Hello,

We sell small gadgets and toys online and would like a pocket quadcopter with a nose camera, for beginners of 14 and up flying indoors. The camera should send live video to a phone. We expect to sell 200,000 a year.

Ready to fly, it should fit within 80 x 80 mm and 35 mm high, and weigh no more than 25 g. It carries nothing but its camera. The box will say 3.7 V, 5.9 W in the hover and 0.07 hours (about 4 minutes) of flight, so those figures must hold. It should still climb when the battery is nearly flat, and both control and video should work at 20 m. Both use the 2.4 GHz band.

Most of our returns on such toys come from crashes, couriers and batteries. It must survive falls of 1 m onto a hard floor with the battery still in place. Owners want to change the battery in seconds, without tools and with no more than 5 N of thumb force, and must not be able to fit it the wrong way round. A broken propeller should be replaceable at home. It must be possible to switch everything off for shipping. The battery has to pass UN 38.3 and must not short against loose metal in a pocket.

It must charge from the USB lead we already stock, which gives 4.2 V at 0.2 A through a two-pole JST SH plug with 1 mm pitch.

The maker is a plastics moulder with its own electronics line. Its tools can have two side slides at most, and long blades less than about 0.7 mm thick in the middle do not fill reliably on its presses.

Regards,
Product manager

The designer's answer:

## What 21 grams has to do

At the 25 g limit each rotor would carry 6.3 g. The pieces come to about 20 g, 1 g of it the propeller guard, and I allow 1 g for chips, leads and solder. That makes 21 g, so each rotor carries 5.25 g. The load cases are:

- **Hover:** 4.2 minutes within 5.9 W.
- **Full throttle:** the highest steady current, through every contact from cell to motor.
- **A 1 m fall:** 0.021 kg x 9.81 x 1 m = 0.21 J, possibly all on one motor pod.
- **The owner's thumb:** 5 N at most to free the battery or click it in.

## Four rotors inside 80 mm

| Choice | Taken | Alternative | Why it loses |
|---|---|---|---|
| Arms | Fixed | Folding | The fixed craft already fits. Four hinges would add joints to the load path of a fall and flex the motor leads |
| Propeller | 34 mm, rotors 36 mm apart | 39 mm, rotors 41 mm apart, which fills the 80 mm | It needs about 13% less ideal power for the same lift, but longer arms and 15% more motor torque, and it leaves no room for a guard |
| Battery connection | Sprung contacts | Plug it in by the charging socket | The socket is rated at 1 A; flight takes up to 2.9 A |
| Battery retention | Fixed barb at the nose, one latch at the tail | A sprung latch at each end | Two latches must be released together, and the pack can tilt and jam |

The propellers sweep 36 + 34 = 70 mm each way, with 2 mm between neighbouring discs. Diagonal rotors turn the same way and neighbours opposite ways, so the torques cancel. Their hubs top out 30 mm above the floor.

Bare, the blades would reach 11 mm beyond the bumpers on each side and could cut. So the canopy carries a guard: a hoop 1 mm thick and 2.6 mm high, 2 mm outside the tips, on two struts from each bumper. It measures 36 + 2 x 20 = 76 mm each way.

## Lift from a 6 mm motor

I choose a bought coreless motor, 6 x 12 mm with a 0.8 mm shaft, driving the propeller directly. There is no gear to strip in a crash. Its own sintered bushes are the rotor's only bearings.

I estimate 4.8 g of lift and 0.2 mN m per propeller at 30,000 rpm. The motor has 2.2 ohm and 0.62 mN m per ampere, so it stalls at 3.7 / 2.2 x 0.62 = 1.0 mN m. At full throttle motor and propeller meet at about 37,600 rpm and 0.31 mN m. Lift rises with speed squared: 4 x 4.8 x (37.6 / 30)² = 30 g, or 1.4 times the weight. At 25 g it would be only 1.2 times, which is why I hold the mass well below the limit. With the cell at 3.3 V I expect about 25 g of lift, less what the voltage drop in protection, contacts and transistors costs, which is still to be worked out.

## Four minutes from one pouch

In the hover each propeller turns at 30,000 x √(5.25 / 4.8) = 31,400 rpm. Its motor takes 0.413 A at about 2.95 V, so four take 4.9 W. That needs current that flows on between the switching pulses. If it stops, they take up to 4 x 0.413 x 3.7 = 6.1 W, so pulse rate and freewheel diodes must be settled first. Video adds 0.6 W and the logic 0.1 W. With smooth motor current that leaves 0.3 W of the 5.9 W for lamps and switching losses. A 120 mAh pouch holds 0.44 Wh, and 0.44 / 5.9 = 0.075 h.

Full throttle takes 4 x 0.57 A for the motors and 0.2 A for the rest: 2.5 A at 3.7 V. On a full cell, at 4.2 V, each motor takes 0.68 A and the total is 2.9 A. The 30C cell can give 3.6 A. Firmware ramps the motors to stay under 3 A, and a sense resistor sets the pack's protection to trip at 3.3 A, within 0.3 A either way. A 4.5 A trip would let through 25% more than the cell can give. The 3.3 A trip must be tested against motor peaks so that it doesn't cut out in flight.

## A battery that stays in and goes in one way

The pack's rigid nose barb hooks into a window of the bay and rests on 0.9 mm of its sill. The tail then swings up 27 degrees until a square hook clicks over a second sill, with a nominal hold of 0.55 mm. With the pack pushed fully forward, 0.4 mm is left.

Most of the pack's tail wall is the latch spring, 14.4 mm long, 6 mm high and about 1.1 mm thick. A 3.6 N press, 8.2 mm from its root, bends it at 3.6 x 8.2 / 1.21 mm³ = 24 MPa, or 1.1% strain in ABS. The hook, 13.4 mm from the root, moves about 0.9 mm and comes free.

The 4.9 mm press tab cannot enter the 4.5 mm nose window, so the pack will not seat reversed. Its gold pads lie 1 mm below the lid's surface, where a flat coin cannot bridge them. The charging socket is on top of the pack, so charging is done outside the craft. The stocked lead's 0.2 A would be 1.7C for this cell, so the protection board limits it to 0.12 A, or 1C. An empty cell then takes at least an hour, rather than 36 minutes.

A wire end can still reach the pads and socket of a loose pack. Each pack therefore needs a bought hinged plastic box to carry it in, not in the model yet, at least 30 x 21 x 12 mm inside for a pack of 28.0 x 19.1 x 11.2 mm over its socket.

## One board between two shells

The 0.8 mm flight board straddles the seam. Its four rings fit round the motors and line up both shells. Four 1.4 x 6 mm screws from below clamp shell, board and canopy together.

Each motor is pressed into a leg between four crush ribs, 0.1 mm tight across the can. The canopy steadies its top and caps it with 0.2 mm of end play.

The camera is trapped in the nose between the shells. Its flat cable runs to a bought video module, which stands on three soldered pins. Each radio has a 30 mm wire aerial, a quarter of the 2.4 GHz wavelength (125 / 4 = 31 mm). Motor leads rise in a groove beside each can and are soldered to the board from above with a slack loop. The slide switch at the tail works a transistor that cuts motors, lamps, camera and logic together.

## Pieces for 200,000 a year

| Piece | Material | Process | What it asks of the shape |
|---|---|---|---|
| Lower shell | ABS | Injection moulding | Draft; one slide at each end of the bay |
| Canopy | ABS | Injection moulding, polished tool | Lens opening runs down to the seam, and the struts meet the guard's hoop from inside, so no slide |
| Propellers, two of each hand | PP | Injection moulding | 0.85 mm measured upright, at least 0.73 mm square to the free blade |
| Battery case | ABS | Injection moulding | Parted along the undersides of barb and hook, so no slides |
| Battery lid | ABS | Injection moulding, then ultrasonic welding | Windows and socket notch open upward |
| Flight and protection boards | FR4 | Etching, routing, reflow | Parts placed by machine |
| Battery contacts | Phosphor bronze, gold plated | Stamping | One strip of constant thickness |
| Cell insulator | Foam | Die cutting | Flat outline |

Motors, cell, camera, video module, switch, charging socket and screws are bought, as the pack's carrying box would be.

## Building and mending it

1. Reflow the flight board with its switch and contacts, add the video module and aerials, then lay it on the lower shell.
2. Press in the motors by colour and solder their leads.
3. Seat the camera and plug in its cable.
4. Lower the canopy, drive four screws and press on the propellers.
5. Solder the cell to its protection board, lay cell, foam and board in the case, and weld the lid.
6. Hook in the pack and swing it home.

The owner pulls off a broken propeller and pushes on another of the same hand. In the workshop the propellers come off first, then the canopy. Once its leads are unsoldered, a motor is pushed out from below, with a pin through a 1.6 mm hole.

## Check against the brief

| Target | Verdict |
|---|---|
| 80 x 80 x 35 mm | Met: 76 x 76 x 30 mm over the guard, with propellers turning |
| 25 g | Estimated at 21 g with the guard; to be weighed |
| 3.7 V | Met: one lithium cell |
| 5.9 W, 0.07 h | To be tested: 0.075 h at 5.9 W, only 7% over for unused charge, and the hover leaves only 0.3 W for lamps and switching losses, even with smooth motor current |
| Climbs on a low battery | To be tested: estimated 25 g lift, before voltage drop, against 21 g with the guard |
| 20 m control and video | To be tested, as is the Wi-Fi module's live picture on a phone |
| 1 m falls, battery held | To be tested |
| Battery change without tools, 5 N | No tools needed; 3.6 N calculated to free it. The force to click it in must be worked out, friction and time tested |
| Battery cannot be reversed | Met: the tab blocks it |
| Propeller replaced at home | Push fit, no tools; grip and pull-off force to be tested |
| Everything off for shipping | Met: one switch cuts all flight loads |
| UN 38.3, no pocket shorts | UN 38.3 to be tested. Pocket shorts missed as drawn: pads are recessed and protection fitted, but a wire end can still reach pads and socket. Add the closed box, which keeps loose metal out, if the buyer agrees to one; otherwise the pack needs a cover over both |
| Stocked USB lead | To be tested: the socket matches, and the protection board limits the 0.2 A to 0.12 A, or 1C; the lead must still fill the cell through that limit |
| Two slides, 0.7 mm blades | Met: two at most; 0.73 mm or more |
| 200,000 a year | Moulded, stamped and machine-placed parts suit it; line rate to be tested |

These weak spots remain:

- The guard runs only round the outside, so the propellers can still cut from above and below. It needs bars there, unless the buyer, still to be asked, accepts the hoop alone for beginners.
- The guard's front edge stands about 26° above the lens's axis, where a wide lens will show it. The camera chosen must see less than 25° upward.
- Both shells thin to about 0.6 mm round the board's rings, so the fall test should land on the pods, and on the guard, which passes its blows to the canopy. If a shell cracks there, the pods must grow to thicken it.
- The contacts are dimensioned at their working height. The stamping tool forms them about 1 mm lower, so that they press with roughly 0.5 N each.
- I estimate the centre of mass 0.6 mm toward the nose, which the front motors must carry.

design.py (build123d, millimetres) builds the pieces and their assembly, and ends with product, the parts list, where each made piece names the folder of its shop programs. Its other words: bodies: what moves as one, the first standing still; joins: how the copies of a body hold; joints: a tree, each at 0 in the pose drawn; after: joints that move first; holds_by: the pair that keeps a setting, or hand, or load; lifted: off the floor for this move; flexible: thin and springy; stops: copies that meet at the end of a range; cables: drawn only; order: each copy with the way it comes from, and how far; show: about six seconds of the product at work; comes_out: pulls right out; limbs: a latch, tab or flap that bends as part of its piece; yearly: how many are made in a year; spec: the ratings, loads, sizes and flows of such a product; turn: leaves its place by turning; drives: what moves each axis; balances: it walks, flies, swims or balances. Part 1 of 2:

FILE: design.py
"""Pocket quadcopter with a nose camera. The nose points to -y; left and right are the craft's own."""

import functools
import math

from build123d import *


# Airframe
WALL = 0.95
SPAN = 36  # from rotor to rotor
SEAM = 14  # the two shells meet here
ARMS = (45, 135, 225, 315)
POD_AT = SPAN / math.sqrt(2)
DRAFT = 0.5

# Plan outlines of the body: height, waist, an arm's half width at the four stations, and its reach along the diagonal
STATIONS = (0.2, 0.45, 0.72, 0.92)
DOME = [
    (SEAM, 11.9, 5.25, 3.6, 3.45, 3.4, 27.5),
    (16.5, 11.7, 5.1, 3.45, 3.25, 3.0, 26.8),
    (18.6, 11.25, 4.95, 3.15, 2.6, 1.85, 25),
    (20.1, 10.6, 5.05, 3.15, 2.1, 1.2, 21.8),
    (21.3, 9.8, 5.1, 3.35, 2.05, 1.05, 17.9),
    (22.4, 8.7, 4.85, 3.45, 2.15, 1.05, 14),
    (23.3, 7.3, 4.2, 3.2, 2.1, 1.05, 10.4),
    (24, 5.5, 3.3, 2.55, 1.7, 0.85, 7.1),
    (24.45, 3.3, 2.05, 1.65, 1.15, 0.6, 3.85),
    (24.65, 1.3, 0.8, 0.65, 0.45, 0.25, 1.4),
]
TUB = [
    DOME[0],
    (12.2, 11.8, 5.15, 3.5, 3.3, 3.2, 27.3),
    (10.6, 11.55, 4.9, 3.2, 2.95, 2.8, 27),
    (9.3, 11.05, 4.5, 2.65, 2.35, 2.2, 26.7),
    (8.2, 10.2, 3.8, 1.9, 1.55, 1.45, 26.4),
]
DECK = 9.7  # floor of the tub, top of the battery bay
BELLY = DECK - WALL
CEILING = 23.4  # flat for an ejector pin under the crown

# Motor pods
POD_R, BLEND = 4.7, 1.2  # the arms flow into the bulbs
BULB_TOP, BULB_R = 19.8, 3.95
COLLAR_TOP, COLLAR_R = 23, 3.45
CAP_TOP, CAP_R, CAP_BORE_R = 25.5, 2.65, 1.68
LEG_TOP, LEG_R, FOOT_R = 9.4, 3.8, 3.55
SLOT_TOP, CUP_BOTTOM, CUP_R = 6, 2.9, 2.85
PRONG_W, TOE_W = 4.0, 2.8
BUMPER_R, BUMPER_W, BUMPER_H = 6.15, 7.2, 1.4
BRACKET_R, BRACKET_W = 5.1, 4.8  # under the bumper
GROOVE_R, GROOVE_DEPTH = 5.15, 0.4  # between bulb and bumper
VENTS = [((14, 11.4), (15.45, 11.95)), ((14.2, 12.95), (15.6, 13.45))]
VENT_W = 0.4

# Motors: coreless, 6 x 12 with a 0.8 shaft
MOTOR_D, MOTOR_L, SHAFT_D, SHAFT_L = 6, 12, 0.8, 5.5
MOTOR_Z = 9
MOTOR_TOP = MOTOR_Z + MOTOR_L
MOTOR_GRIP, MOTOR_PLAY, MOTOR_END_PLAY = 0.1, 0.15, 0.2  # between the crush ribs, in the collar, under the cap
LEAD_PAD = (-4.6, 1.2)  # from the motor's axis, along and across the arm
LEAD_NOTCH_W, LEAD_NOTCH_R = 1.3, 3.9  # the leads' way up beside the can
PLUS_SIDE, MINUS_SIDE = -1, 1  # across the arm, for the leads and for their pads
LEAD_COLOURS = {"CW": {PLUS_SIDE: "red", MINUS_SIDE: "blue"}, "CCW": {PLUS_SIDE: "white", MINUS_SIDE: "black"}}

# Propellers: radius, chord in plan, blade angle
ROTOR_Z = 27.4
BLADE = [(1, 2.3, 32), (3, 3.3, 29), (5, 4.0, 25), (7.5, 4.6, 21), (10, 4.8, 18), (12.5, 4.45, 16), (14.5, 3.65, 14), (15.9, 2.75, 13), (16.65, 1.8, 12), (17, 0.9, 12)]
BLADE_ROOT = [(1.1, 2.1, 32, 2), (1.7, 2.2, 31, 1.15), (2.5, 2.3, 30, 0.6)]  # the same and a thickness, for the blend into the hub
CAMBER = 0.04
BLADE_T, BLADE_EDGE = 0.85, 0.22  # the thinnest section that fills in PP, with fine edges
HUB_R, HUB_TOP, HUB_BOTTOM = 1.6, 2.6, -4.7
HUB_BORE, HUB_GRIP = 0.9, 0.1  # a clear bore with three flats that the shaft crushes
# Name: place, hand, angle of the blades
ROTORS = {"front left": ((1, -1), "CW", 50), "rear right": ((-1, 1), "CW", 54), "front right": ((-1, -1), "CCW", -50), "rear left": ((1, 1), "CCW", -54)}

# Propeller guard: a hoop round the tips, its corners centred on the motors, with two struts from each bumper
HOOP_R, HOOP_T, HOOP_BOTTOM, HOOP_TOP = BLADE[-1][0] + 2, 1, 25.4, 28
STRUT_W, STRUT_TURN = 1.3, 25  # degrees to either side of the arm

# Shell screws, 1.4 x 6 thread-forming
SCREW_AT, SCREW_D, SCREW_L, SCREW_PILOT, SCREW_HOLE, SCREW_WELL = 12.35, 1.4, 6, 1.1, 1.6, 3
PILOT_TOP = 20.3  # the bosses are cored up to the canopy's wall

# Battery bay
BAY_W, BAY_FRONT, BAY_REAR, BAY_BOTTOM = 21.4, -14, 12.9, 1.2
BAY_L, BAY_Y = BAY_REAR - BAY_FRONT, (BAY_FRONT + BAY_REAR) / 2
HATCH_FRONT, HATCH_REAR = -9.6, 10.2  # opening from the bay into the body
BAY_WALL = WALL + 0.12  # at its root; the draft takes the rest
TONGUE_W, SLIT_W, SLIT_TOP = 6.3, 0.5, 5.4
WINDOW_W, WINDOW_Z, WINDOW_H = 4.5, 3.1, 3.1
SILL_WALL = BAY_WALL - (BELLY - WINDOW_Z) * math.tan(math.radians(DRAFT))
POST_X, POST_Y, POST_W, POST_L, POST_BOTTOM = 12, 9.4, 1.8, 1.6, 1.6

# Battery pack: hooked on the nose window's sill, it swings up until its tail latch clicks
PACK_PLAY, PACK_WALL, PACK_FLOOR = 0.1, 1.05, 1
PACK_INSET = BAY_WALL + PACK_PLAY
SWING, SWING_ROOM, OVERTRAVEL = 27, 0.6, 0.15  # degrees to hang free, room for its tail's upper edge, and lift past the click
PACK_FRONT, PACK_REAR = BAY_FRONT + PACK_INSET, BAY_REAR - PACK_INSET - SWING_ROOM
PACK_BOTTOM, PACK_TOP = BAY_BOTTOM - 0.1, BELLY - OVERTRAVEL
PIVOT = (0, BAY_FRONT + SILL_WALL, WINDOW_Z)
LID_Z, LID_HUMP_W, LID_HUMP_L, LID_HUMP_H = PACK_TOP - PACK_FLOOR, 8.2, 10.2, 1.3
BARB_W, BARB_LAND = WINDOW_W - 0.4, 1.1  # the rigid barb at the nose
CATCH, HOOK_X, HOOK_W = 0.55, -5.2, 2  # the tail hook's square hold on its sill
PRESS_W, PRESS_H, PRESS_PROUD, PRESS_LEDGE = 4.9, 3, 0.7, 0.5  # the press tab stands out of the bay's tail, with a ledge to pull on
# The leaf that carries hook and tab: 3.6 N on the tab draws the hook 0.3 clear of the sill, at 1.1% of strain
LEAF_ROOT, LEAF_TIP, LEAF_TOP, LEAF_SLIT, LEAF_ROOM, LEAF_OPEN = 8.2, HOOK_X - HOOK_W / 2, LID_Z - 0.5, 0.6, 1.05, 4
CELL_W, CELL_L, CELL_T = 16, 20, 5
CELL_Y, CELL_Z = PACK_FRONT + PACK_WALL + 0.2 + CELL_L / 2, PACK_BOTTOM + PACK_FLOOR  # 0.5 under the lid, so the pouch can swell by a tenth
GUARD_W, GUARD_L, GUARD_Y = 16.4, 15, 0.75  # the cell's protection board
INSULATOR, INSULATOR_R = (15.4, 13.8, 2), 0.5  # foam, squeezed by a quarter between cell and board, and by half once the pouch has swollen
GUARD_Z = CELL_Z + CELL_T + 0.75 * INSULATOR[2]
TAB_X, TAB_Y = 6.5, 6.7
SOCKET_X, SOCKET_Y, SOCKET_SIZE, SOCKET_ROOM = 1.3, -6, (4, 4.25, 2.9), 0.7  # JST SH, two poles, for the charging lead; Y is its mouth
PAD_WINDOW_X, PAD_WINDOW_Y = (5.2, 8.25), (2, 7.4)  # a contact's tip may land 0.8 to either side

# Flight board
BOARD_T = 0.8
BOARD_Z, BOARD_TOP = SEAM - BOARD_T / 2, SEAM + BOARD_T / 2  # it straddles the seam, so its rings line up the shells
SCREW_Z = BOARD_Z - WALL
BOARD_WAIST, BOARD_ARM, RING_R, RING_BORE_R = 10.7, 4.5, 3.95, 3.125
RING_SEAT_R = RING_R + 0.15
SWITCH_Y, SWITCH_SIZE, SWITCH_TRAVEL, KNOB_W, KNOB_L = 8.8, (6.7, 2.6, 1.4), 1.5, 1.3, 3  # the knob stands 1.2 proud of the tail, for a fingertip
ANTENNA_PAD = (9.5, 5)

# Battery contacts
CONTACT_X, CONTACT_Y, CONTACT_HOLE = 6.5, -6.8, 1.2
CONTACT_T, CONTACT_W, CONTACT_TIP_W, CONTACT_R = 0.2, 2, 1, 0.5
CONTACT_PIN_W, CONTACT_PIN, CONTACT_SHOULDER, CONTACT_FOOT, CONTACT_TIP, CONTACT_SLOPE = 0.8, 0.8, 0.3, 2.6, 0.8, 25
CONTACT_DROP = BOARD_Z - GUARD_Z - BOARD_T
CONTACT_ARM = (CONTACT_DROP - CONTACT_T - (2 * CONTACT_R + CONTACT_T) * (1 - math.cos(math.radians(CONTACT_SLOPE)))) / math.sin(math.radians(CONTACT_SLOPE))
TOUCH_Y = CONTACT_Y + CONTACT_R + CONTACT_T / 2 + CONTACT_FOOT + (2 * CONTACT_R + CONTACT_T) * math.sin(math.radians(CONTACT_SLOPE)) + CONTACT_ARM * math.cos(math.radians(CONTACT_SLOPE))

# Camera
BARREL_R, LENS_R, CAMERA_W = 3.5, 2.3, 7.2
CAMERA_NECK, CAMERA_BASE, CAMERA_BACK, CAMERA_BASE_W = -11.7, -10.5, -8.4, 8.2
NOTCH_W, NOTCH_ARCH, SADDLE_W = CAMERA_W + 0.2, 0.6, 4.8

# Video board, on three pins over the flight board: supply, then two grounds, which fit one way only
VIDEO_W, VIDEO_L, VIDEO_T, VIDEO_Y, VIDEO_LIFT = 19.6, 9, 0.6, -2.9, 2.2
VIDEO_PINS, VIDEO_PIN_D, VIDEO_HOLE = [(-8.8, -2), (-8.8, -3.8), (8.8, -2.9)], 0.5, 0.7
VIDEO_TOP = BOARD_TOP + VIDEO_LIFT + VIDEO_T

LOW = (Align.CENTER, Align.CENTER, Align.MIN)
HIGH = (Align.CENTER, Align.CENTER, Align.MAX)


def contour(z, waist, *sizes):
    """One arm's share of a plan outline, from waist to waist, the arm along X."""
    *widths, reach = sizes
    root = waist / math.sqrt(2)
    flank = [(root, root), *((root + f * (reach - root), w) for f, w in zip(STATIONS, widths))]
    return [*(Vector(r, -w, z) for r, w in flank), Vector(reach, 0, z), *(Vector(r, w, z) for r, w in flank[::-1])]


def skin(rows, depth=0.0):
    """The X-shaped body lofted through its plan outlines, or the body that lies depth under that surface."""
    grid = [contour(*row) for row in rows]
    way = math.copysign(1, rows[-1][0] - rows[0][0])
    ends = (Vector(1, 1).normalized(), Vector(-1, 1).normalized())
    sections = []
    for k, points in enumerate(grid):
        before, after = grid[max(k - 1, 0)], grid[min(k + 1, len(grid) - 1)]
        along = [ends[0], *(b - a for a, b in zip(points, points[2:])), ends[1]]
        normals = [t.cross(b - a).normalized() * way for t, a, b in zip(along, before, after)]
        points = [p - n * depth for p, n in zip(points, normals)]
        if k in (0, len(grid) - 1):
            points = [Vector(p.X, p.Y, points[0].Z if k else SEAM) for p in points]
        step = (points[1] - points[0]).length
        edge = Edge.make_spline(points, [t * step for t in ends], parameters=list(range(len(points))), scale=False)
        sections.append(Wire([edge.rotate(Axis.Z, angle) for angle in ARMS]))
    return Solid.make_loft(sections)


def turned(*profile, width=None):
    """A profile of (radius, height) or (radius, height, corner radius) revolved about Z; with width, only a strip of it toward +X."""
    with BuildPart() as part:
        with BuildSketch(Plane.XZ) as section:
            Polygon(*(p[:2] for p in profile), align=None)
            for r, z, corner in (p for p in profile if len(p) == 3):
                fillet(section.vertices().sort_by_distance((r, z, 0))[0], corner)
        revolve(axis=Axis.Z)
        if width:
            Box(SPAN, width, 3 * SPAN, align=(Align.MIN, Align.CENTER, Align.CENTER), mode=Mode.INTERSECT)
    return part.part


def at_pods():
    """The four motor axes, X pointing outward along the arm."""
    return PolarLocations(POD_AT, len(ARMS), ARMS[0])


def at_screws():
    return PolarLocations(SCREW_AT * math.sqrt(2), len(ARMS), ARMS[0])


def bay_plan(inset, short=0.0):
    """Plan of the battery bay, inset from its outside, and short of its tail by so much more."""
    with BuildSketch() as plan:
        with Locations((0, BAY_Y - short / 2)):
            RectangleRounded(BAY_W - 2 * inset, BAY_L - 2 * inset - short, max(1.5 - inset, 0.3))
    return plan.sketch


def pack_plan(inset=0.0):
    return bay_plan(PACK_INSET + inset, SWING_ROOM)


def with_bulbs(body, middle, end):
    """The body with a bulb at each arm's tip, blended in. A bulb's outline is an arc from the seam through two points of (radius, height)."""
    with BuildPart() as bulb:
        with BuildSketch(Plane.XZ):
            with BuildLine():
                ThreePointArc((POD_R, SEAM), middle, end)
                Polyline(end, (0, end[1]), (0, SEAM), (POD_R, SEAM))
            make_face()
        revolve(axis=Axis.Z)
    with BuildPart() as part:
        add(body)
        with at_pods():
            add(bulb.part)
        creases = part.edges(Select.NEW).filter_by(GeomType.BSPLINE)
        fillet([edge for edge in creases if edge.bounding_box().size.Z > 1], BLEND)
    return part.part


def collar():
    """The top of a pod: a narrow band over the bulb, the collar and the cap."""
    return turned((0, BULB_TOP - 1), (BULB_R + 0.02, BULB_TOP - 1), (BULB_R, BULB_TOP), (COLLAR_R + 0.3, BULB_TOP + 0.3), (COLLAR_R, COLLAR_TOP, 0.4),
                  (CAP_R + 0.1, COLLAR_TOP, 0.25), (CAP_R, CAP_TOP, 0.4), (0, CAP_TOP))


def bumper():
    """A solid ledge outside the pod, set off from the bulb by a shallow groove."""
    top = SEAM + BUMPER_H
    return turned((POD_R - 0.4, SEAM), (BUMPER_R, SEAM), (BUMPER_R - 0.05, top, 0.3), (GROOVE_R + 0.03, top), (GROOVE_R, top - GROOVE_DEPTH), (POD_R - 0.4, top - GROOVE_DEPTH), width=BUMPER_W)


def strut():
    """It rises from the bumper, under the blades, to the hoop's inner face; none of it lies under the hoop, so the mould needs no slide."""
    end = HOOP_R + HOOP_T / 2
    with BuildPart() as part:
        add(turned((POD_R - 0.4, SEAM + 0.5), (BUMPER_R - 0.35, SEAM + 0.5), (end, HOOP_BOTTOM + 0.6), (end, HOOP_TOP - 0.7), (POD_R - 0.4, SEAM + 2)))
        with BuildSketch(Plane.YZ):
            Polygon((-STRUT_W / 2, SEAM), (STRUT_W / 2, SEAM), (STRUT_W / 2 - 0.1, HOOP_TOP), (0.1 - STRUT_W / 2, HOOP_TOP), align=None)
        extrude(amount=SPAN, mode=Mode.INTERSECT)
    return part.part


def hoop():
    """The guard's hoop, outside all four propellers."""
    with BuildPart() as part:
        for reach, taper, mode in ((HOOP_R + HOOP_T, DRAFT, Mode.ADD), (HOOP_R, -DRAFT, Mode.SUBTRACT)):
            with BuildSketch(Plane.XY.offset(HOOP_BOTTOM)):
                RectangleRounded(SPAN + 2 * reach, SPAN + 2 * reach, reach)
            extrude(amount=HOOP_TOP - HOOP_BOTTOM, taper=taper, mode=mode)
    return part.part


def lens_notch():
    """The arched opening for the camera in the canopy's nose."""
    half, top = NOTCH_W / 2, SEAM + NOTCH_W / 2
    with BuildPart() as notch:
        with BuildSketch(Plane.XZ.offset(-CAMERA_BACK)):
            with BuildLine():
                Polyline((-half + 0.05, top), (-half - 0.02, SEAM), (half + 0.02, SEAM), (half - 0.05, top))
                ThreePointArc((half - 0.05, top), (0, top + NOTCH_ARCH), (-half + 0.05, top))
            make_face()
        extrude(amount=CAMERA_BACK - BAY_FRONT)
    return notch.part


@functools.cache
def make_canopy():
    seat, cap = (MOTOR_D + MOTOR_PLAY) / 2, MOTOR_TOP + MOTOR_END_PLAY
    with BuildPart() as room:
        add(skin(DOME, WALL))
        split(bisect_by=Plane.XY.offset(CEILING), keep=Keep.BOTTOM)
        # Each pod seats on a ring of the board, steadies the motor and caps it
        with at_pods():
            add(turned((0, SEAM), (RING_SEAT_R + 0.02, SEAM), (RING_SEAT_R, BOARD_TOP), (POD_R - 1.05, BOARD_TOP), (POD_R - 1.25, 17), (seat + 0.03, BULB_TOP - 1),
                       (seat, cap - 0.35), (seat - 0.35, cap), (COLLAR_R - WALL, cap), (COLLAR_R - WALL - 0.1, COLLAR_TOP - WALL - 0.1), (CAP_BORE_R + 0.06, COLLAR_TOP - WALL),
                       (CAP_BORE_R, CAP_TOP + 0.2), (0, CAP_TOP + 0.2)))
        with at_screws():
            add(turned((0, BOARD_TOP), (SCREW_PILOT / 2 + WALL, BOARD_TOP), (SCREW_PILOT / 2 + WALL + 0.1, CEILING), (0, CEILING)), mode=Mode.SUBTRACT)
    with BuildPart() as canopy:
        add(with_bulbs(skin(DOME), (POD_R - 0.22, 17), (CAP_R + 0.2, COLLAR_TOP - 1)))
        with at_pods():
            add(collar())
            add(bumper())
            for side in (-1, 1):
                add(strut().rotate(Axis.Z, side * STRUT_TURN))
        add(hoop())
        add(room.part, mode=Mode.SUBTRACT)
        with at_screws():
            add(turned((0, BOARD_TOP), (SCREW_D / 2 + 0.05, BOARD_TOP), (SCREW_PILOT / 2, BOARD_TOP + 0.3), (SCREW_PILOT / 2 - 0.04, PILOT_TOP), (0, PILOT_TOP)), mode=Mode.SUBTRACT)
        add(lens_notch(), mode=Mode.SUBTRACT)
        # Two vents in each arm, over its lamp
        with BuildSketch(Plane.XY.offset(SEAM)):
            for start, end in VENTS:
                SlotCenterPoint(((start[0] + end[0]) / 2, (start[1] + end[1]) / 2), end, VENT_W)
            mirror(about=Plane.YZ)
            mirror(about=Plane.XZ)
        extrude(amount=CAP_TOP - SEAM, mode=Mode.SUBTRACT)
    return canopy.part


def leg():
    """A leg under its bulb, with three prongs and the cup between them."""
    with BuildPart() as prongs:
        with BuildSketch(Plane.XZ) as outline:
            Polygon((-TOE_W / 2, 0), (TOE_W / 2, 0), (PRONG_W / 2, SLOT_TOP), (-PRONG_W / 2, SLOT_TOP), align=None)
            fillet(outline.vertices().group_by(Axis.Y)[0], 1.1)
        prong = extrude(amount=POD_R)
        for angle in (120, 240):
            add(prong.rotate(Axis.Z, angle))
        with Locations((0, 0, SLOT_TOP)):
            Cylinder(POD_R + 1, SEAM, align=LOW)
    with BuildPart() as part:
        add(turned((0, LEG_TOP + 1), (LEG_R + 0.03, LEG_TOP + 1), (FOOT_R, 0), (FOOT_R - WALL, 0), (FOOT_R - WALL - 0.05, CUP_BOTTOM + 0.5), (0, CUP_BOTTOM + 0.5)))
        add(prongs.part, mode=Mode.INTERSECT)
        add(turned((0, CUP_BOTTOM), (CUP_R, CUP_BOTTOM), (CUP_R + 0.1, SLOT_TOP + 0.2), (0, SLOT_TOP + 0.2)))
    return part.part


def bracket():
    """It carries the bumper, and runs out into the leg in a small step."""
    with BuildPart() as part:
        with BuildSketch(Plane.XZ):
            with BuildLine():
                ThreePointArc((BRACKET_R, SEAM), (BRACKET_R - 0.5, 11.7), (LEG_R + 0.15, LEG_TOP))
                Polyline((LEG_R + 0.15, LEG_TOP), (2, LEG_TOP), (2, SEAM), (BRACKET_R, SEAM))
            make_face()
        revolve(axis=Axis.Z)
        with BuildSketch(Plane.YZ):
            Polygon((-BRACKET_W / 2, SEAM), (0.8 - BRACKET_W / 2, BELLY), (BRACKET_W / 2 - 0.8, BELLY), (BRACKET_W / 2, SEAM), align=None)
        extrude(amount=BUMPER_R, mode=Mode.INTERSECT)
    return part.part


def motor_socket():
    """The room in a leg: a clear bore with four crush ribs for the motor, a ledge under it, a groove for its leads and a hole to push it out."""
    bore, grip, floor = MOTOR_D / 2 + 0.03, (MOTOR_D - MOTOR_GRIP) / 2, CUP_BOTTOM + WALL
    with BuildPart() as room:
        add(turned((0, SEAM), (RING_SEAT_R + 0.02, SEAM), (RING_SEAT_R, BOARD_Z), (POD_R - 1.05, BOARD_Z), (POD_R - WALL - 0.28, 12), (bore, LEG_TOP + 1.2), (bore, MOTOR_Z),
                   (bore - 0.4, MOTOR_Z), (bore - 0.44, SLOT_TOP + 1.3), (CUP_R - 0.9, SLOT_TOP + 0.4), (CUP_R - WALL - 0.02, floor), (0.8, floor), (0.78, CUP_BOTTOM - 0.2), (0, CUP_BOTTOM - 0.2)))
        with PolarLocations(0, 4, 45):
            add(turned((grip, MOTOR_Z), (POD_R, MOTOR_Z), (POD_R, 13.2), (grip + 0.4, 13.2), (grip, 12.6), width=0.7), mode=Mode.SUBTRACT)
        with BuildSketch(Plane.XZ):
            Polygon((-2, MOTOR_Z - 1.5), (-2, 12), (-LEAD_NOTCH_R, 12), (0.1 - LEAD_NOTCH_R, MOTOR_Z - 0.2), (-3.4, MOTOR_Z - 0.95), (-2.75, MOTOR_Z - 1.45), align=None)
        extrude(amount=0.7, both=True)
    return room.part


@functools.cache
def make_lower_shell():
    sill = SEAM - CAMERA_W / 2
    with BuildPart() as room:
        add(skin(TUB, WALL))
        split(bisect_by=Plane.XY.offset(DECK))
        # A saddle across each arm carries the board and houses the screw's head
        with BuildSketch(Plane.XY.offset(BOARD_Z)):
            with at_screws():
                RectangleRounded(SCREW_WELL + 2 * WALL, 8, 1)
        extrude(amount=BELLY - BOARD_Z, taper=-DRAFT, mode=Mode.SUBTRACT)
        with at_pods():
            add(motor_socket())
    with BuildPart() as bay:
        with BuildSketch(Plane.XY.offset(DECK)):
            with Locations((0, BAY_Y)):
                RectangleRounded(BAY_W, BAY_L, 0.5)
        extrude(amount=BAY_BOTTOM - DECK, taper=DRAFT)
        fillet(bay.edges().group_by(Axis.Z)[0], 0.35)
    with BuildPart() as shell:
        add(with_bulbs(skin(TUB).split(Plane.XY.offset(BELLY)), (POD_R - 0.3, 11.7), (LEG_R - 0.5, BELLY - 0.7)))
        with GridLocations(SPAN, SPAN, 2, 2):
            add(leg())
        with at_pods():
            add(bracket())
            # A gusset over the lead groove
            add(turned((CUP_R, SLOT_TOP + 0.6), (LEG_R - 0.3, SLOT_TOP + 0.6), (LEG_R + 1.4, BELLY + 0.3), (CUP_R, BELLY + 0.3), width=3).rotate(Axis.Z, 180))
        # Battery bay, with a guard post by each corner
        add(bay.part)
        with BuildSketch(Plane.XY.offset(DECK + 1)):
            with GridLocations(2 * POST_X, 2 * POST_Y, 2, 2):
                RectangleRounded(POST_W, POST_L, 0.5)
        extrude(amount=POST_BOTTOM - DECK - 1, taper=DRAFT)
        with BuildSketch(Plane.XY.offset(DECK - 0.2)):
            with GridLocations(BAY_W + 0.6, 2 * POST_Y, 2, 2):
                Rectangle(1.4, WALL)
        extrude(amount=POST_BOTTOM + 0.8 - DECK, taper=DRAFT)
        add(room.part, mode=Mode.SUBTRACT)
        with BuildSketch(Plane.XY.offset(BELLY)):
            add(bay_plan(BAY_WALL))
        extrude(amount=-BELLY, taper=-DRAFT, mode=Mode.SUBTRACT)
        with BuildSketch(Plane.XY.offset(BELLY)):
            with Locations((0, (HATCH_FRONT + HATCH_REAR) / 2)):
                RectangleRounded(BAY_W - 2 * BAY_WALL, HATCH_REAR - HATCH_FRONT, 0.5)
        extrude(amount=2, mode=Mode.SUBTRACT)
        # A tongue at the nose, between two slits with eased mouths, and its window for the pack's barb
        with BuildSketch(Plane.XZ.offset(-BAY_FRONT)):
            with GridLocations(TONGUE_W + SLIT_W, 0, 2, 1):
                Rectangle(SLIT_W, SLIT_TOP, align=LOW[1:])
                with Locations((0, BAY_BOTTOM)):
                    Trapezoid(SLIT_W + 0.5, 0.25, 45, align=LOW[1:])
            with Locations((0, WINDOW_Z)):
                Rectangle(WINDOW_W, WINDOW_H, align=LOW[1:])
        extrude(amount=1.5, both=True, mode=Mode.SUBTRACT)
        # At the tail, a notch for the pack's press tab and a window for its hook
        with BuildSketch(Plane.XZ.offset(-BAY_REAR)):
            RectangleRounded(PRESS_W + 0.8, WINDOW_Z + PRESS_H + 0.6, 0.5, align=LOW[1:])
            with Locations((HOOK_X, WINDOW_Z)):
                Rectangle(HOOK_W + 0.6, WINDOW_H, align=LOW[1:])
        extrude(amount=1.5, both=True, mode=Mode.SUBTRACT)
        # Camera notch, and the saddle under the lens barrel
        with Locations((0, CAMERA_NECK, sill)):
            Box(NOTCH_W, 4, SEAM, align=LOW, mode=Mode.SUBTRACT)
        with Locations((0, BAY_FRONT, DECK)):
            Box(SADDLE_W, CAMERA_BASE - 0.4 - BAY_FRONT, sill - DECK, align=(Align.CENTER, Align.MIN, Align.MIN))
        with BuildSketch(Plane.XZ.offset(-BAY_FRONT)):
            with Locations((0, DECK)):
                Rectangle(SADDLE_W, 2, align=(Align.CENTER, Align.MIN))
            with Locations((0, SEAM)):
                Circle(BARREL_R + 0.05, mode=Mode.SUBTRACT)
        extrude(amount=BAY_FRONT - CAMERA_NECK + 0.1)
        # Notch for the switch's knob
        with Locations((0, DOME[0][1], SEAM)):
            Box(KNOB_W + SWITCH_TRAVEL + 0.6, 3, SEAM - BOARD_Z + SWITCH_SIZE[2] - 0.1, align=HIGH, mode=Mode.SUBTRACT)
        with at_screws():
            add(turned((0, BELLY - 0.5), (SCREW_WELL / 2 + 0.03, BELLY - 0.5), (SCREW_WELL / 2 - 0.03, SCREW_Z), (SCREW_HOLE / 2, SCREW_Z), (SCREW_HOLE / 2, SEAM), (0, SEAM)), mode=Mode.SUBTRACT)
    return shell.part


def blade_line(row, lift=0.0, edge=0.0, beyond=0.0):
    """A blade's camber line at one radius, from trailing to leading edge: raised by lift in the middle and by edge at the ends, or carried on beyond them."""
    radius, chord, angle = row
    reach = chord / 2 + beyond
    height = lambda y: y * math.tan(math.radians(angle)) + edge + (CAMBER * chord + lift - edge) * (1 - (2 * y / chord) ** 2)
    first, middle, last = (Vector(radius, y, height(y)) for y in (-reach, 0, reach))
    return Edge.make_bezier(first, 2 * middle - (first + last) / 2, last)


def blade_section(row, thickness=BLADE_T):
    back, face = (blade_line(row, side * thickness / 2, side * BLADE_EDGE / 2) for side in (1, -1))
    return Face(Wire([back, Edge.make_line(back @ 1, face @ 1), face, Edge.make_line(face @ 0, back @ 0)]))


@functools.cache
def make_propeller_ccw():
    shaft_tip = MOTOR_TOP + SHAFT_L - ROTOR_Z
    with BuildPart() as propeller:
        blade = loft([blade_section(row) for row in BLADE])
        root = loft([blade_section(row, thickness) for *row, thickness in BLADE_ROOT])
        add([blade.rotate(Axis.Z, 180), root.rotate(Axis.Z, 180)])
        with BuildSketch(Plane.XZ.rotated((0, 0, 90))):
            with BuildLine():
                Polyline((0, HUB_TOP), (0, HUB_BOTTOM + 1), (HUB_BORE / 2 + 0.1, HUB_BOTTOM), (HUB_R - 0.35, HUB_BOTTOM), (HUB_R - 0.22, -1.8), (HUB_R, -1.2), (HUB_R, HUB_TOP - HUB_R))
                CenterArc((0, HUB_TOP - HUB_R), HUB_R, 0, 90)
            make_face()
        revolve(axis=Axis.Z)
        with BuildSketch(Plane.XY.offset(HUB_BOTTOM)):
            Circle(HUB_BORE / 2)
            RegularPolygon((SHAFT_D - HUB_GRIP) / 2, 3, major_radius=False, mode=Mode.INTERSECT)
        extrude(amount=shaft_tip - HUB_BOTTOM, mode=Mode.SUBTRACT)
    return propeller.part


@functools.cache
def make_propeller_cw():
    with BuildPart() as propeller:
        add(make_propeller_ccw())
        mirror(about=Plane.XZ, mode=Mode.REPLACE)
    return propeller.part


def rib(x, width, *profile):
    """A profile of (y, z), so wide about x."""
    with BuildPart() as part:
        with BuildSketch(Plane.YZ.offset(x)):
            Polygon(*profile, align=None)
        extrude(amount=width / 2, both=True)
    return part.part


@functools.cache
def make_battery_case():
    nose, tail = PACK_FRONT + 0.3, PACK_REAR - 0.3
    with BuildPart() as room:
        with BuildSketch(Plane.XY.offset(LID_Z)):
            add(pack_plan(PACK_WALL + 0.03))
        extrude(amount=-LID_Z, taper=DRAFT)
        with BuildSketch():
            add(bay_plan(0))
            with Locations((LEAF_ROOT, PACK_REAR)):
                Rectangle(LEAF_ROOT - LEAF_TIP + LEAF_SLIT, PACK_WALL + LEAF_ROOM + 0.1, align=Align.MAX, mode=Mode.SUBTRACT)
        extrude(amount=CELL_Z, mode=Mode.SUBTRACT)
        corner = PACK_FRONT + PACK_WALL
        add(rib(0, BAY_W, (corner, CELL_Z), (corner + 0.4, CELL_Z), (corner, CELL_Z + 0.4)), mode=Mode.SUBTRACT)
    with BuildPart() as case:
        for end in (LID_Z, PACK_BOTTOM):
            with BuildSketch(Plane.XY.offset(WINDOW_Z)):
                add(pack_plan())
            extrude(amount=end - WINDOW_Z, taper=DRAFT)
        add(room.part, mode=Mode.SUBTRACT)
        # The barb rests square on the nose window's sill; under it the case is bevelled, so that it can swing
        tip = BAY_FRONT + 0.1
        add(rib(0, BARB_W, (nose, WINDOW_Z), (tip, WINDOW_Z), (tip + 0.03, WINDOW_Z + BARB_LAND), (PACK_FRONT + 0.05, WINDOW_Z + WINDOW_H - 0.25), (nose, WINDOW_Z + WINDOW_H - 0.25)))
        add(rib(0, BAY_W, PIVOT[1:], (PIVOT[1], 0), (PIVOT[1] + WINDOW_Z * math.tan(math.radians(SWING - DRAFT)), 0)), mode=Mode.SUBTRACT)
        # Most of the tail wall is a leaf spring: a slot frees it from the floor and ends its travel, a slit frees its tip, a step its top
        with Locations((LEAF_TIP, tail, 0)):
            Box(LEAF_SLIT, 2 * PACK_WALL, LID_Z, align=(Align.MAX, Align.CENTER, Align.MIN), mode=Mode.SUBTRACT)
        with Locations((LEAF_ROOT, tail, LEAF_TOP)):
            Box(LEAF_ROOT - LEAF_TIP, 2 * PACK_WALL, PACK_WALL, align=(Align.MAX, Align.CENTER, Align.MIN), mode=Mode.SUBTRACT)
        # The hook: a long ramp to go in, a square face to hold
        tip = BAY_REAR - SILL_WALL + CATCH
        add(rib(HOOK_X, HOOK_W, (tail, WINDOW_Z), (tip, WINDOW_Z), (tip - 0.02, WINDOW_Z + 0.3), (PACK_REAR - 0.05, LEAF_TOP - 0.3), (tail, LEAF_TOP - 0.3)))
        # The press tab: three ribs on a ledge
        tip, top = BAY_REAR + PRESS_PROUD, WINDOW_Z + PRESS_H
        with BuildSketch(Plane.XY.offset(WINDOW_Z)):
            with Locations((0, tail)):
                RectangleRounded(PRESS_W, tip + PRESS_LEDGE - tail, 0.25, align=LOW[1:])
        extrude(amount=-PACK_WALL, taper=1)
        for side in (-1, 0, 1):
            add(rib(side * (PRESS_W - PACK_WALL) / 2, PACK_WALL, (tail, WINDOW_Z), (tip, WINDOW_Z), (tip - 0.05, top - 0.5), (tip - 0.5, top), (tail, top)))
        # A heel at each rear corner takes up the swinging room, and keeps the barb in its window
        tip = PACK_REAR + SWING_ROOM
        for side in (-1, 1):
            add(rib(side * (LEAF_ROOT + 0.05 + PACK_WALL / 2), PACK_WALL, (tail, PACK_BOTTOM), (tip - 0.05, PACK_BOTTOM), (tip, WINDOW_Z), (tip - 0.05, WINDOW_Z + 1), (PACK_REAR - 0.05, LEAF_TOP), (tail, LEAF_TOP)))
    return case.part


@functools.cache
def make_battery_lid():
    shelf, spigot, rear = GUARD_Z + BOARD_T, PACK_WALL + 0.08, GUARD_Y + GUARD_L / 2
    humps = ((GUARD_W + 0.2, GUARD_L + 0.2, GUARD_Y, shelf), (LID_HUMP_W, LID_HUMP_L, rear - 0.2 - LID_HUMP_L / 2, shelf + LID_HUMP_H))
    with BuildPart() as lid:
        with BuildSketch(Plane.XY.offset(LID_Z)):
            add(pack_plan(0.04))
        extrude(amount=PACK_FLOOR, taper=DRAFT)
        chamfer(lid.edges().group_by(Axis.Z)[-1], 0.2)  # leads the pack into the bay
        # A low ridge at the nose lies against the bay's roof, so the pack can't roll
        with Locations((0, PACK_FRONT + 0.9, PACK_TOP)):
            Box(GUARD_W + 1.6, 1, OVERTRAVEL - 0.05, align=LOW)
        # A spigot centres the lid for welding; it is left off along the protection board
        with BuildSketch(Plane.XY.offset(LID_Z)):
            add(pack_plan(spigot))
            add(pack_plan(spigot + 0.6), mode=Mode.SUBTRACT)
            with GridLocations(2 * TAB_X + 1, 0, 2, 1), Locations((0, GUARD_Y + 2)):
                Rectangle(6, GUARD_L + 6, mode=Mode.SUBTRACT)
        extrude(amount=-0.35)
        # A low hump holds the protection board, a higher one covers its chips
        for width, length, y, ceiling in humps:
            with BuildSketch(Plane.XY.offset(PACK_TOP)):
                with Locations((0, y)):
                    RectangleRounded(width + 2 * PACK_WALL, length + 2 * PACK_WALL, 1.2)
            extrude(amount=ceiling + PACK_FLOOR - PACK_TOP, taper=DRAFT)
            chamfer(lid.edges().group_by(Axis.Z)[-1], 0.4)
        for width, length, y, ceiling in humps:
            with BuildSketch(Plane.XY.offset(LID_Z)):
                with Locations((0, y)):
                    RectangleRounded(width, length, 0.3)
            extrude(amount=ceiling - LID_Z, taper=DRAFT, mode=Mode.SUBTRACT)
        # Windows for the two contacts
        (inner, outer), (start, end) = PAD_WINDOW_X, PAD_WINDOW_Y
        with BuildSketch(Plane.XY.offset(shelf)):
            with GridLocations(inner + outer, 0, 2, 1), Locations((0, (start + end) / 2)):
                RectangleRounded(outer - inner, end - start, 0.4)
        extrude(amount=PACK_WALL, taper=-1, mode=Mode.SUBTRACT)
        # The charging socket stands in an open notch, with the way free for its plug
        with BuildSketch(Plane.XY.offset(shelf)):
            with Locations((SOCKET_X, SOCKET_Y + SOCKET_SIZE[1] + 0.15)):
                Rectangle(SOCKET_SIZE[0] + 2 * SOCKET_ROOM, 2 * SOCKET_SIZE[1], align=HIGH[1:])
        extrude(amount=SOCKET_SIZE[2], taper=-DRAFT, mode=Mode.SUBTRACT)
    return lid.part


def make_cell():
    """The pouch with its seams folded in"""
    with BuildPart() as cell:
        Box(CELL_W, CELL_L, CELL_T, align=LOW)
        fillet(cell.edges(), 0.9)
    return cell.part


def make_insulator():
    with BuildPart() as pad:
        with BuildSketch():
            RectangleRounded(*INSULATOR[:2], INSULATOR_R)
        extrude(amount=INSULATOR[2])
    return pad.part


def make_socket():
    """JST SM02B-SRSS-TB, its keyed mouth at the origin and facing -Y; without its solder tails"""
    along = (Align.CENTER, Align.MIN, Align.MIN)
    with BuildPart() as socket:
        Box(*SOCKET_SIZE, align=along)
        with Locations((0, 0, 0.5)):
            Box(SOCKET_SIZE[0] - 1, 3, 1.9, align=along, mode=Mode.SUBTRACT)
            Box(SOCKET_SIZE[0] - 0.5, 3, 0.6, align=along, mode=Mode.SUBTRACT)
        with Locations((-0.5, 1, 1.4), (0.5, 1, 1.4)):
            Box(0.2, 2, 0.6, align=along)
    return socket.part


def make_protection_board():
    with BuildPart() as board:
        with BuildSketch():
            RectangleRounded(GUARD_W, GUARD_L, 0.5)
        extrude(amount=BOARD_T)
    return board.part


def board_outline():
    """The flight board's edge: an X with a ring for each motor, notched for its leads, and a notch for the camera."""
    with BuildSketch() as plan:
        Rectangle(2 * BOARD_WAIST, 2 * BOARD_WAIST)
        for angle in ARMS[:2]:
            Rectangle(2 * POD_AT, BOARD_ARM, rotation=angle)
        fillet([v for v in plan.vertices() if Vector(v).length < SPAN / 2], 8)
        with at_pods():
            Circle(RING_R)
        fillet([v for v in plan.vertices() if abs(Vector(v).length - POD_AT + 3.1) < 0.5], 0.5)
        with Locations((0, CAMERA_BACK + 0.1)):
            RectangleRounded(CAMERA_BASE_W + 1.2, 8, 0.5, align=(Align.CENTER, Align.MAX), mode=Mode.SUBTRACT)
        with at_pods():
            Circle(RING_BORE_R, mode=Mode.SUBTRACT)
            RectangleRounded(LEAD_NOTCH_R, LEAD_NOTCH_W, 0.5, align=(Align.MAX, Align.CENTER), mode=Mode.SUBTRACT)
    return plan.sketch


def make_flight_board():
    with BuildPart() as board:
        with BuildSketch():
            add(board_outline())
            with at_screws():
                Circle(SCREW_HOLE / 2, mode=Mode.SUBTRACT)
            with Locations((-CONTACT_X, CONTACT_Y), (CONTACT_X, CONTACT_Y)):
                Circle(CONTACT_HOLE / 2, mode=Mode.SUBTRACT)
            with Locations(*VIDEO_PINS):
                Circle(VIDEO_HOLE / 2, mode=Mode.SUBTRACT)
        extrude(amount=BOARD_T)
    return board.part


def make_contact():
    """A leaf spring along +Y, its foot's upper face at z = 0: solder pin, foot, sloping arm and turned-up tip.
    The placing machine squares the foot on its land, where it is reflowed.
    Drawn at its working height; the stamping tool forms the tip 1 mm lower."""
    bend, slope, t = CONTACT_R + CONTACT_T / 2, CONTACT_SLOPE, CONTACT_T
    with BuildPart() as contact:
        with BuildSketch(Plane.YZ):
            with BuildLine() as path:
                run = Line((0, CONTACT_R + CONTACT_PIN), (0, CONTACT_R))
                for angle, length in ((90, CONTACT_FOOT), (-slope, CONTACT_ARM), (2 * slope, CONTACT_TIP)):
                    arc = JernArc(run @ 1, run % 1, bend, angle)
                    run = Line(arc @ 1, arc @ 1 + (arc % 1) * length)
            trace(line_width=t)
        extrude(amount=CONTACT_W / 2, both=True)
        with GridLocations(CONTACT_PIN_W + CONTACT_W, 0, 2, 1):
            Box(CONTACT_W, 2 * (bend + CONTACT_SHOULDER), 4, mode=Mode.SUBTRACT)
        # The arm tapers to a narrow tip
        heel = bend + CONTACT_FOOT + bend * math.sin(math.radians(slope))
        knee = heel + CONTACT_ARM * math.cos(math.radians(slope))
        with BuildSketch():
            Polygon((CONTACT_W / 2, heel), (CONTACT_W, heel), (CONTACT_W, 2 * knee), (CONTACT_TIP_W / 2, 2 * knee), (CONTACT_TIP_W / 2, knee), align=None)
            mirror(about=Plane.YZ)
        extrude(amount=-2 * CONTACT_DROP, mode=Mode.SUBTRACT)
    return contact.part


def make_motor_can():
    """Steel can with its end cap, and the bearing tube that carries the magnet and two sintered bushes; one solid"""
    r, bush = MOTOR_D / 2, SHAFT_D / 2 + 0.02
    return turned((0, 0), (r, 0, 0.15), (r, MOTOR_L, 0.4), (1.2, MOTOR_L), (1.1, MOTOR_L + 0.5), (bush, MOTOR_L + 0.5), (bush, MOTOR_L - 1), (0.7, MOTOR_L - 1), (0.7, 5), (bush, 5), (bush, 3.6),
                  (2, 3.6), (2, MOTOR_L - 1.2), (1.1, MOTOR_L - 1.2), (1.1, MOTOR_L - 0.4), (r - 0.35, MOTOR_L - 0.4), (r - 0.35, 2), (0.9, 2), (0.9, 0.8), (0, 0.8))


def make_motor_rotor():
    """Shaft, commutator and the cup winding that turns between magnet and can."""
    shaft, tip = SHAFT_D / 2, MOTOR_L + SHAFT_L
    return turned((0, 0.8), (0.6, 0.8), (0.6, 2.4), (2.5, 2.4), (2.5, MOTOR_L - 1), (2.15, MOTOR_L - 1), (2.15, 3.3), (shaft, 3.3), (shaft, tip - 0.15), (shaft - 0.1, tip), (0, tip))


def make_switch():
    """Body of the slide switch, without its solder tabs and two locating pegs"""
    with BuildPart() as body:
        Box(*SWITCH_SIZE, align=HIGH)
        with Locations((0, 0.3, -0.3)):
            Box(KNOB_W + SWITCH_TRAVEL, SWITCH_SIZE[1], 0.8, align=HIGH, mode=Mode.SUBTRACT)
            Box(KNOB_W + SWITCH_TRAVEL + 1.6, 1, 0.8, align=HIGH, mode=Mode.SUBTRACT)
    return body.part


def make_switch_knob():
    with BuildPart() as knob:
        with Locations((0, 0.3, -0.32)):
            Box(KNOB_W + 1.6, 0.96, 0.76, align=HIGH)
            Box(KNOB_W, SWITCH_SIZE[1] / 2 + KNOB_L - 0.3, 0.76, align=(Align.CENTER, Align.MIN, Align.MAX))
    return knob.part


def make_camera():
    """Lens barrel, square holder and sensor base; the origin is the middle of the barrel's face."""
    with BuildPart() as camera:
        for width, start, end in ((CAMERA_W, CAMERA_NECK, CAMERA_BASE), (CAMERA_BASE_W, CAMERA_BASE, CAMERA_BACK)):
            with BuildSketch(Plane.XZ.offset(BAY_FRONT - start)):
                RectangleRounded(width, CAMERA_W, 0.3)
            extrude(amount=start - end)
        chamfer(camera.edges().group_by(Axis.Y)[0], 0.2)
        with BuildSketch(Plane.XZ):
            Circle(BARREL_R)
        extrude(amount=BAY_FRONT - CAMERA_BASE)
        fillet(camera.edges().filter_by(GeomType.CIRCLE).sort_by(Axis.Y)[0], 0.25)
        with BuildSketch(Plane.XZ):
            Circle(LENS_R)
        extrude(amount=-1.2, mode=Mode.SUBTRACT)
    return camera.part


def make_lens():
    with BuildPart() as lens:
        with BuildSketch():
            with BuildLine():
                Polyline((0, -0.2), (0, 1.2), (LENS_R, 1.2), (LENS_R, 0.4))
                TangentArc((0, -0.2), (LENS_R, 0.4), tangent=(1, 0))
            make_face()
        revolve(axis=Axis.Y)
    return lens.part


def make_video_board():
    """Wi-Fi video unit, standing with the collars of its pins on z = 0. On top: chip, memory, crystal and the socket for the camera's flat cable."""
    with BuildPart() as unit:
        with BuildSketch(Plane.XY.offset(VIDEO_LIFT)):
            with Locations((0, VIDEO_Y)):
                RectangleRounded(VIDEO_W, VIDEO_L, 1)
        extrude(amount=VIDEO_T)
        for (x, y), size in (((-4.2, -1.4), (5, 5, 0.9)), ((1.6, -2), (4, 3, 0.8)), ((5.8, -2), (1.6, 2, 0.6)), ((0, 2.9), (9, 2.6, 1.1))):
            with Locations((x, VIDEO_Y + y, VIDEO_LIFT + VIDEO_T)):
                Box(*size, align=LOW)
        with Locations(*VIDEO_PINS):
            Cylinder(VIDEO_PIN_D, VIDEO_LIFT, align=LOW)
            Cylinder(VIDEO_PIN_D / 2, BOARD_T + 0.4, align=HIGH)
    return unit.part


def make_screw():
    head = SCREW_WELL / 2 - 0.15
    with BuildPart() as screw:
        add(turned((0, -SCREW_L), (0.15, -SCREW_L), (SCREW_D / 2, 1.1 - SCREW_L), (SCREW_D / 2, 0), (head, 0), (head, 1.1, 0.55), (0, 1.1)))
        with BuildSketch(Plane.XY.offset(1.1)):
            Rectangle(1.4, 0.35)
            Rectangle(0.35, 1.4)
        extrude(amount=-0.6, mode=Mode.SUBTRACT)
    return screw.part


def rotor_place(name, z, turn=0):
    (x, y), *_ = ROTORS[name]
    return Location((x * SPAN / 2, y * SPAN / 2, z), turn)


def of_hand(hand):
    return [name for name, rotor in ROTORS.items() if rotor[1] == hand]

if __name__ == "__main__":
    can, rotor, contact, screw = make_motor_can(), make_motor_rotor(), make_contact(), make_screw()
    assembly = Compound(children=[
        Location() * make_lower_shell(),  # Lower shell-1
        Location() * make_canopy(),  # Canopy-1
        *[rotor_place(name, MOTOR_Z) * can for name in of_hand("CW")],  # Motor CW
        *[rotor_place(name, MOTOR_Z) * can for name in of_hand("CCW")],  # Motor CCW
        *[rotor_place(name, MOTOR_Z) * rotor for name in of_hand("CW")],  # Motor rotor CW
        *[rotor_place(name, MOTOR_Z) * rotor for name in of_hand("CCW")],  # Motor rotor CCW
        *[rotor_place(name, ROTOR_Z, ROTORS[name][2]) * make_propeller_cw() for name in of_hand("CW")],  # Propeller CW
        *[rotor_place(name, ROTOR_Z, ROTORS[name][2]) * make_propeller_ccw() for name in of_hand("CCW")],  # Propeller CCW
        Location((0, 0, BOARD_Z)) * make_flight_board(),  # Flight board-1
        *[Location((x, CONTACT_Y, BOARD_Z)) * contact for x in (-CONTACT_X, CONTACT_X)],  # Battery contact
        Location((0, SWITCH_Y, BOARD_Z)) * make_switch(),  # Power switch-1
        Location((-SWITCH_TRAVEL / 2, SWITCH_Y, BOARD_Z)) * make_switch_knob(),  # Switch knob-1
        Location((0, BAY_FRONT, SEAM)) * make_camera(),  # Camera-1
        Location((0, BAY_FRONT, SEAM)) * make_lens(),  # Lens-1
        Location((0, 0, BOARD_TOP)) * make_video_board(),  # Video board-1
        *[Location((x * SCREW_AT, y * SCREW_AT, SCREW_Z), (180, 0, 0)) * screw for x in (-1, 1) for y in (-1, 1)],  # Screw
        Location() * make_battery_case(),  # Battery case-1
        Location() * make_battery_lid(),  # Battery lid-1
        Location((0, CELL_Y, CELL_Z)) * make_cell(),  # Cell-1
        Location((0, GUARD_Y, CELL_Z + CELL_T)) * make_insulator(),  # Insulator-1
        Location((0, GUARD_Y, GUARD_Z)) * make_protection_board(),  # Protection board-1
        Location((SOCKET_X, SOCKET_Y, GUARD_Z + BOARD_T)) * make_socket(),  # Charging socket-1
    ])


def motor_leads(name):
    """Two leads from the end cap: round through the groove in the leg, up beside the can through the notch in the board's ring, and over in a slack loop into their pads from above."""
    (x, y), hand, _ = ROTORS[name]
    pod = rotor_place(name, 0, math.degrees(math.atan2(y, x)))
    along, across = LEAD_PAD
    leads = []
    for side, colour in LEAD_COLOURS[hand].items():
        way = [((-1.15, 0.3 * side, MOTOR_Z), DOWN), ((-2.3, 0.3 * side, MOTOR_Z - 1.15), (-1, 0, 0)), ((-3.45, 0.3 * side, MOTOR_Z), UP), ((-3.45, 0.3 * side, BOARD_TOP + 2), UP),
               ((along + 0.2, 0.85 * side, BOARD_TOP + 3.1), (-1, 0.6 * side, 0)), ((along - 0.75, (across + 0.2) * side, BOARD_TOP + 2), DOWN), ((along, across * side, BOARD_TOP), DOWN)]
        leads.append({"d": 0.35, "finish": f"{colour} plastic",
                      "through": [["frame", (pod * Pos(p)).position, (pod * Pos(d)).position - pod.position] for p, d in way]})
    return leads


def cable(d, finish, *way, body="frame"):
    return {"d": d, "finish": finish, "through": [[body, place, direction] for place, direction in way]}


UP, DOWN = [0, 0, 1], [0, 0, -1]
COPY = {name: f"{hand}-{k}" for hand in ("CW", "CCW") for k, name in enumerate(of_hand(hand), 1)}
SENSE = {name: 1 if rotor[1] == "CCW" else -1 for name, rotor in ROTORS.items()}
MOTOR = {hand: f"coreless DC motor 6 x 12, 3.7 V 2 W, 55000 rpm unloaded, 2.2 ohm, {way}" for hand, way in (("CW", "clockwise"), ("CCW", "anticlockwise"))}
SWITCH, CAMERA = f"slide switch MSK-12C02 SPDT with a {KNOB_L} mm lever, 12 V 0.05 A", "camera module 0.3 megapixel with lens and flat cable"
CELL_END = CELL_Y + CELL_L / 2
SWING_AXIS, DRAW_WAY = [-1, 0, 0], [0, math.cos(math.radians(SWING)), -math.sin(math.radians(SWING))]

product = {
    "name": "Pocket quadcopter with camera",
    "yearly": 200000,
    "pieces": {
        "Lower shell": {"folder": "lower_shell", "material": "ABS", "finish": "#1e1e20 plastic"},
        "Canopy": {"folder": "canopy", "material": "ABS", "finish": "#111113 plastic"},
        "Propeller CW": {"folder": "propeller_cw", "material": "PP", "finish": "#3c3c3e plastic"},
        "Propeller CCW": {"folder": "propeller_ccw", "material": "PP", "finish": "#3c3c3e plastic"},
        "Battery case": {"folder": "battery_case", "material": "ABS", "finish": "#343436 plastic"},
        "Battery lid": {"folder": "battery_lid", "material": "ABS", "finish": "#343436 plastic"},
        "Flight board": {"folder": "flight_board", "material": "FR4", "finish": "black"},
        "Protection board": {"folder": "protection_board", "material": "FR4", "finish": "green"},
        "Battery contact": {"folder": "battery_contact", "material": "phosphor bronze", "finish": "gold", "flexible": True},
        "Insulator": {"folder": "insulator", "material": "foam", "finish": "black foam"},
        **{f"Motor {hand}": {"bought": MOTOR[hand], "finish": "nickel", "material": "steel", "grams": 1.05} for hand in MOTOR},
        **{f"Motor rotor {hand}": {"bought": MOTOR[hand], "finish": "copper", "material": "copper", "grams": 0.25} for hand in MOTOR},
        "Power switch": {"bought": SWITCH, "finish": "nickel", "material": "steel", "grams": 0.08},
        "Switch knob": {"bought": SWITCH, "finish": "black plastic", "material": "PA6", "grams": 0.01},
        "Camera": {"bought": CAMERA, "finish": "#2a2a2c plastic", "material": "PC", "grams": 0.35},
        "Lens": {"bought": CAMERA, "finish": "#1d3a30 plastic", "material": "glass", "grams": 0.04},
        "Video board": {"bought": "Wi-Fi video transmitter module 2.4 GHz on solder pins, 3.7 V 0.6 W", "finish": "#1c5a34 plastic", "material": "FR4", "grams": 0.6},
        "Cell": {"bought": "lithium polymer pouch cell 501620, 3.7 V 120 mAh 30C", "finish": "aluminium", "material": "aluminium", "grams": 3.2},
        "Charging socket": {"bought": "socket JST SM02B-SRSS-TB, 2 poles, 1 A", "finish": "white plastic", "material": "PA6", "grams": 0.05},
        "Screw": {"bought": f"TAPPING {SCREW_D}x{SCREW_L}"},
    },
    "bodies": {
        "frame": ["Lower shell-1"],
        **{f"{name} rotor": [f"Motor rotor {COPY[name]}", f"Propeller {COPY[name]}"] for name in ROTORS},
        "pack": ["Battery case-1", "Battery lid-1", "Cell-1", "Insulator-1", "Protection board-1", "Charging socket-1"],
        "knob": ["Switch knob-1"],
    },
    "joins": [
        # Motors and propellers are held by crushed ribs and flats, 0.1 tight; the mould's pins are trimmed to that at its first trial
        *[[f"Motor {copy}", "Lower shell-1", "press"] for copy in COPY.values()],
        *[[f"Propeller {copy}", f"Motor rotor {copy}", "press"] for copy in COPY.values()],
        *[[copy, "Flight board-1", "solder"] for copy in ("Battery contact-1", "Battery contact-2", "Power switch-1", "Video board-1")],
        ["Charging socket-1", "Protection board-1", "solder"],
        ["Lens-1", "Camera-1", "glue"],
        ["Cell-1", "Battery case-1", "glue"], ["Insulator-1", "Cell-1", "glue"],
        # Welded by ultrasound, except over the leaf; the energy director melts away and is left off
        ["Battery lid-1", "Battery case-1", "weld"],
    ],
    "joints": [
        *[{"name": name, "type": "hinge", "on": "frame", "moves": f"{name} rotor", "at": rotor_place(name, MOTOR_TOP).position, "axis": [0, 0, SENSE[name]]} for name in ROTORS],
        # With its tab pressed, the pack swings down about the nose barb and is drawn out toward the tail
        {"name": "battery", "type": "turn-slide", "on": "frame", "moves": "pack", "at": PIVOT, "axis": DRAW_WAY, "about": SWING_AXIS, "range": {"turn": [0, SWING], "slide": [0, 30]},
         "after": {"tail latch": LEAF_OPEN, "battery.turn": SWING}, "comes_out": True, "lifted": True, "holds_by": ["tail latch", "Lower shell-1"]},
        {"name": "power", "type": "slide", "on": "frame", "moves": "knob", "at": [0, SWITCH_Y, BOARD_Z - 0.7], "axis": [1, 0, 0], "range": [0, SWITCH_TRAVEL],
         "holds_by": ["Switch knob-1", "Power switch-1"]},
    ],
    "limbs": [{"name": "tail latch", "of": "Battery case-1", "at": [LEAF_ROOT, PACK_REAR - PACK_WALL / 2, WINDOW_Z], "axis": UP, "range": [0, LEAF_OPEN],
               "box": [[LEAF_TIP - LEAF_SLIT / 2, PACK_REAR - PACK_WALL - 0.2, 0], [LEAF_ROOT, BAY_REAR + 2, LID_Z]]}],
    "stops": [{"joint": "power", "at": end, "between": ["Switch knob-1", "Power switch-1"]} for end in (0, SWITCH_TRAVEL)],
    # Motor at 3.7 V: 2.2 ohm and 0.62 mN m an ampere, so 55,000 rpm and 0.06 A unloaded, 1.7 A and 1 mN m stalled.
    # Propeller: 4.8 g and 0.2 mN m at 30,000 rpm; the craft hovers at 31,400 rpm, on 0.41 A a motor.
    # At full throttle they meet at 37,600 rpm, 0.31 mN m and 0.57 A: 30 g of lift in all, and still 25 g at 3.3 V.
    "drives": [{"joint": name, "by": [f"Motor {COPY[name]}", f"Motor rotor {COPY[name]}"], "rated": 0.00035, "peak": 0.001, "speed": 330000, "brake": False} for name in ROTORS],
    "balances": True,
    # Rails: VBAT, 3.7 V from the cell through its protection board and the two leaf contacts, 1.6 A hovering and 2.5 A at full throttle.
    #   The firmware ramps the motors to stay under 3 A; the cell bears 3.6 A, and the pack cuts out at 3.3 A. It limits its charging to 0.12 A.
    #   VSW, the same after the high-side MOSFET Q5 and the 4 A fuse F1. The slide switch works Q5's gate and cuts motors, lamps, camera and logic together.
    #   +2V8, 2.8 V and 30 mA from the regulator U4: controller U1, gyro and accelerometer U2 (on the board, I2C), radio U3 (SPI).
    # Motors: the red or white lead on VSW, the blue or black one on the motor's own low-side MOSFET Q1 to Q4; no brakes, no encoders.
    # Video board: VSW and ground by its pins, 0.16 A; they also lead its heat into the flight board's planes. The camera hangs on its flat cable.
    # Each radio has a 30 mm wire aerial.
    "cables": [
        *[lead for name in ROTORS for lead in motor_leads(name)],
        cable(0.15, "orange plastic", ([0, CAMERA_BACK - 0.3, SEAM + CAMERA_W / 2], UP), ([0, -6.4, 20], [0, 1, 0]), ([0, 3.4, 20], [0, 1, 0]), ([0, 4.5, 18.9], DOWN),
              ([0, 3.4, VIDEO_TOP + 0.6], [0, -1, 0]), ([0, VIDEO_Y + 4.2, VIDEO_TOP + 0.6], [0, -1, 0])),
        cable(0.4, "white plastic", ([*ANTENNA_PAD, BOARD_TOP], UP), ([8.6, 7.4, 17.4], [-1, 1, 0]), ([5, 9, 17.4], [-1, 0, 0]), ([-5, 9, 17.4], [-1, 0, 0]), ([-9, 6, 17.4], [0, -1, 0]),
              ([-4.5, 3.6, 17.4], [1, 0, 0])),
        cable(0.4, "grey plastic", ([8, 0.4, VIDEO_TOP], UP), ([7.4, -2, 20.2], [0, -1, 0]), ([5, -5, 21.2], [-1, 0, 0]), ([-4, -5, 21.2], [-1, 0, 0]), ([-6.6, -2, 21], [0, 1, 0]),
              ([-6.6, 6, 21], [0, 1, 0])),
        *[cable(0.1, "nickel", ([x, CELL_END, 5.5], [0, 1, 0]), ([x, CELL_END + 0.35, 5.9], UP), ([x, CELL_END - 0.4, LID_Z], UP), ([x, CELL_END - 0.9, GUARD_Z - 0.05], [0, -1, 0]),
                ([x, TAB_Y, GUARD_Z - 0.05], [0, -1, 0]), body="pack") for x in (-TAB_X, TAB_X)],
    ],
